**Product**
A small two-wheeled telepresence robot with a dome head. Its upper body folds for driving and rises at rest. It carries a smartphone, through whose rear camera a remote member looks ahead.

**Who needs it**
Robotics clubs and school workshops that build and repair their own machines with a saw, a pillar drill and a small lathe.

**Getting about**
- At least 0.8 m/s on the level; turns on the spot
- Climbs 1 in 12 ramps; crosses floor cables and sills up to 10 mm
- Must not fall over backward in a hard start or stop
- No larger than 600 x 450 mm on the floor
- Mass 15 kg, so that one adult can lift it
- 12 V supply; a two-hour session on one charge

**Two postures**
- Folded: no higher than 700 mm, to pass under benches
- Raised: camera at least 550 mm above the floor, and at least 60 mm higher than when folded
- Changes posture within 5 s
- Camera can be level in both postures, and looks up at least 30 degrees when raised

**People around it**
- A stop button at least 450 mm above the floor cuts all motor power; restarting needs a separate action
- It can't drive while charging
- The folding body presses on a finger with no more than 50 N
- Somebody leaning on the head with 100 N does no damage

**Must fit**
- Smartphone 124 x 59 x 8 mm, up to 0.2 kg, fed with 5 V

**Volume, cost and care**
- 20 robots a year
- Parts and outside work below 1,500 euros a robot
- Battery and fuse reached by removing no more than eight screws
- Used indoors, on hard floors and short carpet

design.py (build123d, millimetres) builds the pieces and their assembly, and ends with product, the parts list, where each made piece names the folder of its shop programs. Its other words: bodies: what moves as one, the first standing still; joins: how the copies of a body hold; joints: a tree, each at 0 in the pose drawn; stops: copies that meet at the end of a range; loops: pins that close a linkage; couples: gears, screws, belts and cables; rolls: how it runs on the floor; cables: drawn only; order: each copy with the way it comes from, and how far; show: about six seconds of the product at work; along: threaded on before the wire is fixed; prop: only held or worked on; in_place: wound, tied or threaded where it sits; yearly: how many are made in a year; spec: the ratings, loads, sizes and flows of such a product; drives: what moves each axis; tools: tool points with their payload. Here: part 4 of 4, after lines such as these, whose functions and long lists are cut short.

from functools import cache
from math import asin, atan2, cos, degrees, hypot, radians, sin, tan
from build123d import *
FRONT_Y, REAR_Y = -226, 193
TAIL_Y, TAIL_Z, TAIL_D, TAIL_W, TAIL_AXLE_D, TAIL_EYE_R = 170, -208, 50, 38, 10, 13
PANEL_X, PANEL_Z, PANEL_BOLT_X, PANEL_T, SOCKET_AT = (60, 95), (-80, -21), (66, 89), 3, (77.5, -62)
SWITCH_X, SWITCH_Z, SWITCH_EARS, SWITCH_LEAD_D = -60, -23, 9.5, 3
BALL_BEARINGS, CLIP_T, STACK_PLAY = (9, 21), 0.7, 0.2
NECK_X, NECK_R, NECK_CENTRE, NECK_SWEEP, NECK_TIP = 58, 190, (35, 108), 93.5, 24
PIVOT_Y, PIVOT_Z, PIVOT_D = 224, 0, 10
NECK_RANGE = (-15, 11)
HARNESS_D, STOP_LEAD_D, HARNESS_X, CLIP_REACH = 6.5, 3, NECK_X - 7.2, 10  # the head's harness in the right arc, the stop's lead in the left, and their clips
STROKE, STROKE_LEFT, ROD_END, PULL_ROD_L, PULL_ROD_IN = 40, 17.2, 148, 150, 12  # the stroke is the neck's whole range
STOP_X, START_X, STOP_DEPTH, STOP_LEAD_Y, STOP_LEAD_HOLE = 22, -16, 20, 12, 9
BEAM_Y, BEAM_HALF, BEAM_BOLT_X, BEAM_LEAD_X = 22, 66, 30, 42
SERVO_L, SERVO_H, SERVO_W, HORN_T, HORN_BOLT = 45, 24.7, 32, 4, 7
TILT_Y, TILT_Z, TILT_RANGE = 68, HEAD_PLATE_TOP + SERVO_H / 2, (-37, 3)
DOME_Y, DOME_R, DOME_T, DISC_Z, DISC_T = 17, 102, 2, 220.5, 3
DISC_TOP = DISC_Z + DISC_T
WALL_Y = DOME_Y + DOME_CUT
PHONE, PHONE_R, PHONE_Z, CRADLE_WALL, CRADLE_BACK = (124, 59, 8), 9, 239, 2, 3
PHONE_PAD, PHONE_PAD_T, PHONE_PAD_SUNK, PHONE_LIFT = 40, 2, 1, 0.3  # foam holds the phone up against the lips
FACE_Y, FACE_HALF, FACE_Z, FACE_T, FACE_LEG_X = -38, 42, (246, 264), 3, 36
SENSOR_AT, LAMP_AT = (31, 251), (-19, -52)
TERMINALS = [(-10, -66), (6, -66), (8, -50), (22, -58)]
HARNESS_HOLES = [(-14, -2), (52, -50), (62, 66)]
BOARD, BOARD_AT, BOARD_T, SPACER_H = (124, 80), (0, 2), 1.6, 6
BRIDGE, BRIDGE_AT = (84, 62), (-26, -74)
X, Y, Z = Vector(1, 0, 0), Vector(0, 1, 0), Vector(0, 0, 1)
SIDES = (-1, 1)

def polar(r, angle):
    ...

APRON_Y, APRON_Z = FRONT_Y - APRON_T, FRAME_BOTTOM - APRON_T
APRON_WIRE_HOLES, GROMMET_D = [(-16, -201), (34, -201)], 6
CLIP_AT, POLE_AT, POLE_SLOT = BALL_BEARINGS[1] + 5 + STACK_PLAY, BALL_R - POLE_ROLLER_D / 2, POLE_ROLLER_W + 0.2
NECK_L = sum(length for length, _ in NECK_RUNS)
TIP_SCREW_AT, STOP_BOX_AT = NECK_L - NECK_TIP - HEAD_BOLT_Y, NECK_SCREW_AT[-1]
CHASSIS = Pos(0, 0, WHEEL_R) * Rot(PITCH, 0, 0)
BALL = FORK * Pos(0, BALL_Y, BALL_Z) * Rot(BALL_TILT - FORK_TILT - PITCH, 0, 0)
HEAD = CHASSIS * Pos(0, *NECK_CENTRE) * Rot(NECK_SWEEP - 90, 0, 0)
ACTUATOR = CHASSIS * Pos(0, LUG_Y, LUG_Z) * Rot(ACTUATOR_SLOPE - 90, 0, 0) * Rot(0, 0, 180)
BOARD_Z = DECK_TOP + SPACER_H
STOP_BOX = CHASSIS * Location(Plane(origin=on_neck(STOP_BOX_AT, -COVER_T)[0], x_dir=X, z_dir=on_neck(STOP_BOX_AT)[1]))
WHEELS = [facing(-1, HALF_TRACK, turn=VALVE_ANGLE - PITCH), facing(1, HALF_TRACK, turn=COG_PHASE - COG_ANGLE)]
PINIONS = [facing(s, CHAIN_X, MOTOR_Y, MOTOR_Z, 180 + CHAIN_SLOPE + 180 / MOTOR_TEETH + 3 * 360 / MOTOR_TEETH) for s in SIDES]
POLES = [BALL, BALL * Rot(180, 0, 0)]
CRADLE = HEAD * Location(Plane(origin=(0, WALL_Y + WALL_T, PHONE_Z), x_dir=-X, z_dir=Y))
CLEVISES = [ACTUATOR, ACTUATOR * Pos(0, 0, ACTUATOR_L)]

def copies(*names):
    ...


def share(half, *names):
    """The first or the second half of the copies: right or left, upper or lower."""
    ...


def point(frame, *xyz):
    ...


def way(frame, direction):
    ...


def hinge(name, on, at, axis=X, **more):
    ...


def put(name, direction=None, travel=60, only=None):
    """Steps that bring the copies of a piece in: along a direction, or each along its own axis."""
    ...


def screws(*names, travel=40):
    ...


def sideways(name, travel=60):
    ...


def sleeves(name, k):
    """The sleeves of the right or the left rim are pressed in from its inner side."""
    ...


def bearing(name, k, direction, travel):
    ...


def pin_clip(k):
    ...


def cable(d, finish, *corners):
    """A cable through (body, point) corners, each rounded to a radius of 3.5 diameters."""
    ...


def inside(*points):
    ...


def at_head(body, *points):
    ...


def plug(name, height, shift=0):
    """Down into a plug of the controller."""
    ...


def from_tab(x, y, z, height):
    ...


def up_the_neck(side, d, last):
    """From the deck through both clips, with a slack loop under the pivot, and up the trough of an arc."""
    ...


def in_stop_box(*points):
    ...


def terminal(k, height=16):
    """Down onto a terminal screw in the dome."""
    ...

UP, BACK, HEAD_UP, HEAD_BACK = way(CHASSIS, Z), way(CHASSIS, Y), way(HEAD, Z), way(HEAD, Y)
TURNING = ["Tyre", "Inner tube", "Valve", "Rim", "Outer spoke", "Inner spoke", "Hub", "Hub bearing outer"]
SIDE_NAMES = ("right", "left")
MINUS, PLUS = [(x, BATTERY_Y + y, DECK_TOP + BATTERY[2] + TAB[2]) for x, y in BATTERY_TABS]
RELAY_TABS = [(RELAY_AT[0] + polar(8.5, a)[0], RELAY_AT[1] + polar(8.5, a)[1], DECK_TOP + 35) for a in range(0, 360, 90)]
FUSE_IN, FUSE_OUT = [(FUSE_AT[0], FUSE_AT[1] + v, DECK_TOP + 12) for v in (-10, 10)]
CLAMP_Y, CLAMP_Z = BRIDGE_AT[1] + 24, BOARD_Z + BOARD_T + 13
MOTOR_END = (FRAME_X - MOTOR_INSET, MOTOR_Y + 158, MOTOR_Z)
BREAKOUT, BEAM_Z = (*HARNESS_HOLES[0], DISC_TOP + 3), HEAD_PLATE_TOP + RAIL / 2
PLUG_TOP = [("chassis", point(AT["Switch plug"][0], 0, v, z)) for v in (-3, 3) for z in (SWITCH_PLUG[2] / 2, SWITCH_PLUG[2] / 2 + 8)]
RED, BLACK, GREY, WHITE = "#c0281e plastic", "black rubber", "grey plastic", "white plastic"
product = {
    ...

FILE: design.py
    "joints": [
        *[hinge(f"{side} wheel", "chassis", at.position) for side, at in zip(SIDE_NAMES, WHEELS)],
        *[hinge(f"{side} motor", "chassis", at.position) for side, at in zip(SIDE_NAMES, PINIONS)],
        hinge("neck", "chassis", point(CHASSIS, 0, PIVOT_Y, PIVOT_Z), range=NECK_RANGE),
        hinge("actuator", "chassis", ACTUATOR.position, range=[-2, 2]),  # a free pin without stops, which the neck's lever leads
        {"name": "actuator rod", "type": "slide", "on": "actuator", "moves": "actuator rod", "at": CLEVISES[1].position, "axis": way(ACTUATOR, Z), "range": [STROKE_LEFT - STROKE, STROKE_LEFT]},
        hinge("head", "neck", point(HEAD, 0, TILT_Y, TILT_Z), range=TILT_RANGE),
        hinge("ball", "chassis", BALL.position),
        hinge("tail roller", "chassis", point(CHASSIS, 0, TAIL_Y, TAIL_Z)),
        *[hinge(f"{name} half", "ball", point(at, 0, 0, BALL_BEARINGS[1]), way(BALL, Z)) for name, at in zip(("upper", "lower"), POLES)],
        *[hinge(f"{name} roller", "ball", point(at, 0, 0, POLE_AT), way(BALL, Y)) for name, at in zip(("upper", "lower"), POLES)],
    ],
    "stops": [{"joint": "neck", "at": NECK_RANGE[0], "between": ["Neck lever-1", "Neck buffer-1"]}],
    # The neck's weight keeps the lever's pin at the end of the fork's slot, so the loop closes there
    "loops": [{"between": ["actuator rod", "neck"], "at": CLEVISES[1].position, "axis": X}],
    "couples": [{"follows": f"{side} motor", "drive": f"{side} wheel", "between": [f"Motor sprocket-{k}", f"Wheel sprocket-{k}"], "belt": f"Chain-{k}"} for k, side in enumerate(SIDE_NAMES, 1)],
    "rolls": {"along": [0, -1, 0], "wheels": [["right wheel", "Tyre-1"], ["left wheel", "Tyre-2"], ["ball", *copies("Ball half")]]},
    # Wheels: 2.5 Nm and 60 rpm through 11 : 16 give 3.5 Nm and 41 rpm, or 0.95 m/s. Neck: 500 N and 14 mm/s on a lever of 89.
    # The ball carries 15 to 20 % of the weight, and stays down to 1.4 m/s2 or a slope of 8 degrees at least. Beyond that the chassis leans back 6 degrees and runs on the tail's roller.
    # No drive has a brake of its own: the worms and the actuator's screw lock themselves
    "drives": [
        *[{"joint": f"{side} wheel", "by": [f"Gearmotor-{k}", f"Gearmotor shaft-{k}"], "rated": 3.5, "peak": 9.5, "speed": 247, "brake": True} for k, side in enumerate(SIDE_NAMES, 1)],
        {"joint": "neck", "by": ["Actuator-1", "Actuator rod-1"], "rated": 40, "peak": 44, "speed": 9, "brake": True},
        {"joint": "head", "by": ["Servo-1", "Servo horn-1"], "rated": 1, "peak": 2.9, "speed": 240},
    ],
    "tools": [{"on": "Phone cradle-1", "at": point(CRADLE, 0, 0, CRADLE_BACK + PHONE_LIFT + PHONE[2] / 2), "payload_kg": 0.2}],
    # Battery rail: 12 V, 7 Ah, through the 20 A fuse, on 2.5 mm2 to the relay's contact and on 1.5 mm2 to the controller. There a 3 A fuse and the main switch feed the logic.
    # Charging: from a 1.5 A lead-acid charger on a keyed plug, through a diode and a 2 A fuse. A link in that plug holds the relay off.
    # Motor rail: 12 V, 20 A, behind the relay, for both bridges, the actuator, the servo and the lamp. The relay's coil is fed through the stop button, from the start button
    # or from the motor rail itself: after a stop it stays off until start is pressed. The processor reads the motor rail. Both buttons share one lead of 3 x 0.25 mm2 up the left arc.
    # Logic rail: 5 V, 3 A, from the controller's converter, for the phone; 3.3 V from the processor module for encoders, potentiometer and tilt sensor.
    # Wheel motors: dual bridge, 10 A each, on 2 x 1.5 mm2. Their encoders: 4 cores each, 16 pulses x 52 x 16 / 11 = 1210 a wheel turn.
    # Actuator: 2.8 A from the controller's own bridge and its own 4 A fuse, with its potentiometer on one lead of 5 cores.
    # Head: servo 2.7 A and lamp 0.2 A behind their own 4 A fuse. One harness runs up the right arc, with a slack loop at each axis: 2 x 0.75 mm2 for servo and lamp,
    # 2 x 0.5 mm2 for the phone, 6 x 0.14 mm2 for signals; each of the three has its own ground. The four terminals carry 5 V, the lamp's switched side, power ground and 12 V.
    # The leads of phone, servo and tilt sensor are each drawn to one terminal; their other cores go on to the harness's own
    # Plugs and ties aren't drawn
    "cables": [
        cable(3, RED, *from_tab(*PLUS, 106), *inside((FUSE_IN[0], -119, 106), (FUSE_IN[0], -119, FUSE_IN[2]), FUSE_IN)),
        cable(3, RED, *inside(FUSE_OUT, (FUSE_OUT[0], -72, FUSE_OUT[2]), (FUSE_OUT[0], -72, 32)), *from_tab(*RELAY_TABS[0], 32)[::-1]),
        cable(3, RED, *from_tab(*RELAY_TABS[2], 32), *from_tab(BRIDGE_AT[0] + 5, CLAMP_Y, CLAMP_Z, 32)[::-1]),
        cable(3, BLACK, *from_tab(*MINUS, 106), *inside((-20, -122, 106)), *from_tab(BRIDGE_AT[0] - 5, CLAMP_Y, CLAMP_Z, 60)[::-1]),
        cable(2.4, RED, *inside(FUSE_OUT, (FUSE_OUT[0] + 6, -58, FUSE_OUT[2]), (FUSE_OUT[0] + 6, -58, 26)), *plug("supply", 26, 2)),
        cable(2.4, BLACK, *from_tab(BRIDGE_AT[0] - 5, CLAMP_Y + 3, CLAMP_Z, 66), *plug("supply", 66, 6)),
        *[cable(2.4, RED, *from_tab(*RELAY_TABS[k], height), *plug("supply", height, shift)) for k, height, shift in ((0, 46, -2), (2, 40, -6))],
        *[cable(1.5, GREY, *from_tab(*RELAY_TABS[k], height), *plug("relay", height, shift)) for k, height, shift in ((1, 24, 1.25), (3, 51, -1.25))],
        cable(3, GREY, *from_tab(BRIDGE_AT[0], BRIDGE_AT[1] - 26, BOARD_Z + BOARD_T + 8, 16), *inside((-14, -56, 16)), *plug("bridge", 16)),
        *[cable(5, BLACK, *from_tab(BRIDGE_AT[0] + s * 20, CLAMP_Y, CLAMP_Z, 32), *inside((s * MOTOR_END[0], 4, 32), (s * MOTOR_END[0], 62, 32), (s * MOTOR_END[0], 62, MOTOR_END[2]), (s * MOTOR_END[0], *MOTOR_END[1:])))
          for s in SIDES],
        *[cable(3, GREY, *inside((s * MOTOR_END[0], MOTOR_END[1] - 8, MOTOR_END[2] + 18), (s * MOTOR_END[0], MOTOR_END[1] - 8, -62), (s * 56, 54, -62), (s * 56, 54, 18)), *plug(f"{side} encoder", 18))
          for s, side in zip(SIDES, SIDE_NAMES)],
        cable(STOP_LEAD_D, GREY, *plug("stop", 18)[::-1], *inside((4, 80, 18)), *up_the_neck(1, STOP_LEAD_D, STOP_BOX_AT - 34),
              *in_stop_box((HARNESS_X, 21, -6.8), (HARNESS_X - 1, 5, 5), (42, -2, 13), (STOP_X + 7.5, 0, 13))),
        cable(2, GREY, *in_stop_box((STOP_X - 7.5, 0, 13), (START_X + 4, 0, 13))),
        cable(3.5, BLACK, *inside((SOCKET_AT[0], REAR_Y + PANEL_T - 16, SOCKET_AT[1]), (SOCKET_AT[0], 140, SOCKET_AT[1]), (34, 58, -50), (34, 58, 58)), *plug("charge", 58)),
        cable(4, BLACK, ("actuator", point(ACTUATOR, 0, 34, 106)), ("actuator", point(ACTUATOR, 0, 34, 126)), *inside((12, 66, -66), (12, 66, 24)), *plug("actuator", 24)),
        cable(2, BLACK, *inside((SWITCH_X, APRON_Y, SWITCH_Z), (SWITCH_X, -198, SWITCH_Z), (-34, -196, -26), (*APRON_WIRE_HOLES[0], -28), (*APRON_WIRE_HOLES[0], -52), (-14, -219, -56),
                                (-1, -222, -72), (25, -222, -74), (39, -222, -60), (38, -214, -47), (26, -196, -62)), *PLUG_TOP[1::-1]),
        cable(2, BLACK, *PLUG_TOP[2:], *inside((*APRON_WIRE_HOLES[1], -56), (*APRON_WIRE_HOLES[1], -31), (-20, 52, -31), (-22, 52, 12)), *plug("switch", 12)),
        cable(3.5, BLACK, *plug("head power", 30)[::-1], *inside((-10, 74, 30), (-38, 88, 20))),

        cable(HARNESS_D, BLACK, *plug("head", 36)[::-1], *inside((-36, 76, 36)), *up_the_neck(-1, HARNESS_D, NECK_L - 10),
              *at_head("neck", (-HARNESS_X, -46, NECK_R - 4), (-22, -62, NECK_R + 1)),
              *at_head("head", (26, -58, NECK_R + 7), (32, -8, NECK_R + 13), (*HARNESS_HOLES[0], NECK_R + 13), BREAKOUT)),
        *[cable(1.5, finish, *at_head("head", BREAKOUT, (*HARNESS_HOLES[0], DISC_TOP + 10), (4, -36, DISC_TOP + 12)), *terminal(k)) for k, finish in enumerate((GREY, WHITE, BLACK, RED))],
        cable(3, WHITE, *terminal(3, 20)[::-1], *at_head("head", (*HARNESS_HOLES[1], DISC_TOP + 20), (*HARNESS_HOLES[1], NECK_R + 5), (76, -36, NECK_R + 9)),
              *at_head("neck", (72, -12, BEAM_Z), (BEAM_LEAD_X, -12, BEAM_Z), (BEAM_LEAD_X, 44, BEAM_Z), (SERVO_W / 2, 44, BEAM_Z))),
        cable(3, BLACK, *at_head("head", (TERMINALS[0][0], TERMINALS[0][1] + 2, DISC_TOP + 4.5), (-26, -65, DISC_TOP + 3),
                                 *[(polar(46, a)[0] - 2, polar(56, a)[1] - 10, DISC_TOP + 2) for a in range(225, 89, -15)], (24, 50, DISC_TOP + 4),
                                 (*HARNESS_HOLES[2], DISC_TOP + 22), (*HARNESS_HOLES[2], DISC_Z - 16), (80, WALL_Y + 10, DISC_Z - 14), (80, WALL_Y + 10, PHONE_Z), (PHONE[0] / 2, WALL_Y + 10, PHONE_Z))),
        cable(1.5, BLACK, *at_head("head", (SENSOR_AT[0], FACE_Y - 4, SENSOR_AT[1] - 6), (SENSOR_AT[0], FACE_Y - 4, DISC_TOP + 12), (TERMINALS[2][0] + 1.5, TERMINALS[2][1], DISC_TOP + 6.5))),
        *[cable(1.5, finish, *at_head("head", (LAMP_AT[0] + u, LAMP_AT[1], DISC_TOP - 12), (LAMP_AT[0] + u, LAMP_AT[1], DISC_Z - 18), (*TERMINALS[k], DISC_Z - 18), (*TERMINALS[k], DISC_Z - 3)))
          for k, u, finish in ((1, -2, WHITE), (3, 2, BLACK))],
    ],
    "order": [
        {"put": ["Apron-1"]}, *screws("Grommet"), *put("Front rail", UP), *screws("Rail bolt", "Apron nut"), *put("Side bar", UP), *screws("Apron screw"),
        *put("Rear rail", BACK), *put("Right pivot angle", UP), *put("Left pivot angle", UP), *screws("Angle bolt", "Angle nut"), *put("Neck buffer", BACK),
        *put("Axle block", UP), *screws("Block screw"), *sideways("Strut"), *screws("Strut screw"), *put("Tie rod", UP), *sideways("Upright"),
        *screws("Upright screw", "Tie screw", "Side bolt", "Side nut"),
        *[step for k, side in enumerate(SIDE_NAMES) for step in (
            {"group": f"{side} hoop", "steps": [{"put": share(k, "Hoop")}, *sleeves("Drum sleeve", k)]}, {"put": [f"@{side} hoop"], "from": UP, "travel": 260})],
        *screws("Hoop screw"),
        *[step for k, (s, side) in enumerate(zip(SIDES, SIDE_NAMES)) for step in (
            {"group": f"{side} drive", "steps": [
                {"put": share(k, "Gearmotor", "Gearmotor shaft")}, *put("Motor plate", s * X, only=share(k, "Motor plate")),
                *[step for name in ("Motor screw", "Motor bolt", "Motor nut") for step in put(name, travel=30, only=share(k, name))],
                *put("Key", way(PINIONS[k], X), 20, share(k, "Key")), *[step for name in ("Motor sprocket", "Set screw") for step in put(name, travel=20, only=share(k, name))]]},
            {"put": [f"@{side} drive"], "from": -UP, "travel": 150})],
        *screws("Plate washer", "Plate screw"), *put("Fork post", -UP), *screws("Post screw"), *put("Switch plug", -X, 20),
        {"group": "electrics", "steps": [{"put": ["Deck-1"]}, *screws("Strap nut", "Board spacer", "Controller", "Motor bridge", "Board screw", "Relay", "Fuse holder", "Relay screw", "Deck nut")]},
        {"put": ["@electrics"], "path": [UP * 30, -BACK * 300]}, *screws("Deck bolt", "Main switch", "Switch screw"),
        {"group": "panel", "steps": [{"put": ["Rear panel-1"]}, *screws("Charge socket", "Socket nut")]},
        {"put": ["@panel"], "from": BACK, "travel": 80}, *screws("Panel bolt"),
        {"group": "fork", "steps": [
            {"put": ["Cross axle-1"]}, *put("Ball carrier"), *put("Ball shaft", X, 140),
            *[step for k, at in enumerate(POLES) for step in (
                bearing("Half bearing", 2 * k + 1, way(at, Z), 40), *put("Bearing spacer", only=share(k, "Bearing spacer")), *put("Keeper ring", only=share(k, "Keeper ring")),
                bearing("Half bearing", 2 * k + 2, way(at, Z), 40),
                *put("Axle clip", -X, 20, share(k, "Axle clip")), *put("Pole roller", way(at, Z), 20, share(k, "Pole roller")), *put("Pole pin", travel=20, only=share(k, "Pole pin")))],
            *put("Ball half"), *screws("Keeper screw"), *sideways("Ball block"), *[bearing("Shaft bearing", k, s * X, 30) for k, s in enumerate(SIDES, 1)], *screws("Bearing cap", "Cap screw"),
            *put("Fork plate"), *screws("Block washer", "Ball block screw")]},
        {"put": ["@fork"], "from": -BACK - UP * 0.2, "travel": 140}, *screws("Fork washer", "Fork screw", travel=18),
        {"group": "tray", "steps": [
            {"put": ["Tray-1"]}, *screws("Tray nut"), *put("Actuator lug", UP), *screws("Lug screw"),
            {"group": "tail", "steps": [{"put": ["Tail axle-1"]}, *put("Tail roller", X), *sideways("Skid"), *screws("Tail washer", "Tail screw")]},
            {"put": ["@tail"], "from": BACK, "travel": 80}, *screws("Skid screw"),
            {"group": "actuator", "steps": [{"put": copies("Actuator", "Actuator rod")}, *screws("Pull rod"), *put("Rod nut", way(ACTUATOR, Z), 160, ["Rod nut-1"]),
                                            *put("Rod nut", way(ACTUATOR, Z), 40, ["Rod nut-2"]), *screws("Neck fork")]},
            {"put": ["@actuator"], "from": UP, "travel": 160}, *put("Clevis pin", travel=26, only=["Clevis pin-1"]), pin_clip(0)]},
        {"put": ["@tray"], "from": -UP, "travel": 180}, *screws("Tray bolt", travel=16), *screws("Skid rail screw"),
        *put("Battery", UP, 120), *screws("Terminal boot"),
        {"group": "strap", "steps": [{"put": ["Battery strap-1"]}, *put("Battery pad", -UP, 120)]}, {"put": ["@strap"], "from": UP, "travel": 120}, *screws("Strap bolt", travel=20),
        # Six screws free the front cover with its two bands; battery, fuse and all plugs lie right behind it.
        *put("Rear cover", UP + BACK, 120), *put("Rear band", UP + BACK, 120), *put("Front cover", UP - BACK, 120), *put("Edge band", UP - BACK, 120),
        *screws("Band screw", "Cross strip", "Strip screw"),
        {"group": "neck", "steps": [
            {"put": ["Neck foot-1"]}, *put("Neck shaft", X, 160), *screws("Neck bush"), *put("Neck lever", -UP), *screws("Lever screw"),
            *[step for k, side in enumerate(SIDE_NAMES) for step in (
                {"group": f"{side} arc", "steps": [{"put": share(k, "Neck arc")}, *sleeves("Neck sleeve", k)]}, {"put": [f"@{side} arc"], "from": UP, "travel": 60})],
            *screws("Foot screw"), *put("Neck sheet", UP + BACK), *screws("Neck screw"),
            {"group": "buttons", "steps": [{"put": ["Stop box-1"]}, *screws("Stop button", "Stop nut", "Start button", "Start nut")]}, {"put": ["@buttons"], "from": way(STOP_BOX, Z), "travel": 40},
            *screws("Stop box screw", "Neck nut", "Head plate", "Tip screw", "Tip nut", "Head beam", "Beam screw", "Beam grommet"),
            {"put": copies("Servo", "Servo horn"), "from": HEAD_UP, "travel": 40}, *screws("Servo screw")]},
        {"put": ["@neck"], "from": BACK, "travel": 320}, *screws("Pivot screw", travel=20),
        *put("Clevis pin", travel=26, only=["Clevis pin-2"]), pin_clip(1), *screws("Cable clip", "Lead clip", "Clip screw", travel=20),
        *sideways("Head ear", 30), *screws("Horn screw", travel=12),
        {"group": "face", "steps": [
            {"put": ["Face panel-1"]}, *screws("Brow", "Brow screw", "Brow nut", "Tilt sensor", "Sensor screw"), *put("Head disc", -HEAD_UP), *screws("Face screw", "Face nut", "Rest screw", "Rest nut", travel=14),
            *screws("Lamp holder", "Lamp nut", "Bulb", "Terminal screw", "Terminal washer", "Terminal nut", "Terminal top nut"), *put("Head bar", -HEAD_UP), *screws("Bar screw")]},
        {"put": ["@face"], "from": HEAD_UP, "travel": 60}, *screws("Ear screw"), *put("Ear nut", travel=10),
        {"group": "hood", "steps": [{"put": ["Back wall-1"]}, *screws("Phone cradle", "Cradle screw", "Cradle nut"), *put("Dome", -HEAD_BACK), *put("Dome lug", -HEAD_UP)]},
        {"put": ["@hood"], "from": HEAD_UP, "travel": 100}, *screws("Hood screw", "Dome screw", "Phone pad", "Phone"),
        *[step for k, (s, side) in enumerate(zip(SIDES, SIDE_NAMES)) for step in (
            {"group": f"{side} wheel", "steps": [{"put": share(k, *TURNING, "Hub axle", "Hub bearing inner")},
                                                 *[{"put": share(k, name), "from": -s * X, "travel": 60} for name in ("Wheel sprocket", "Lock ring")]]},
            {"put": [f"@{side} wheel"], "from": s * X, "travel": 100})],
        *[{"put": [chain], "in_place": "opened"} for chain in copies("Chain")],
    ],
    "show": [
        {"move": {"neck": NECK_RANGE[1], "head": -25}, "seconds": 1},
        {"move": {"roll": 500}, "seconds": 1.8},
        {"move": {"neck": NECK_RANGE[0], "head": 0}, "seconds": 1.6},
        {"light": True, "seconds": 0.3},
        {"move": {"head": -30}, "seconds": 0.7},
        {"move": {"head": 0, "neck": 0, "roll": 0}, "seconds": 1.8},
    ],
    "spec": {"grams": 15000, "volts": 12,
             "loads": [{"on": "Head beam-1", "newtons": 100, "way": [0, 0, -1]}, {"on": "Ball shaft-1", "newtons": 110, "way": [0, 0, 1]}, {"on": "Skid-1", "newtons": 160, "way": [0, 0, 1]},
                       {"on": "Tail axle-1", "newtons": 500, "way": [0, 0, 1]}]},
}
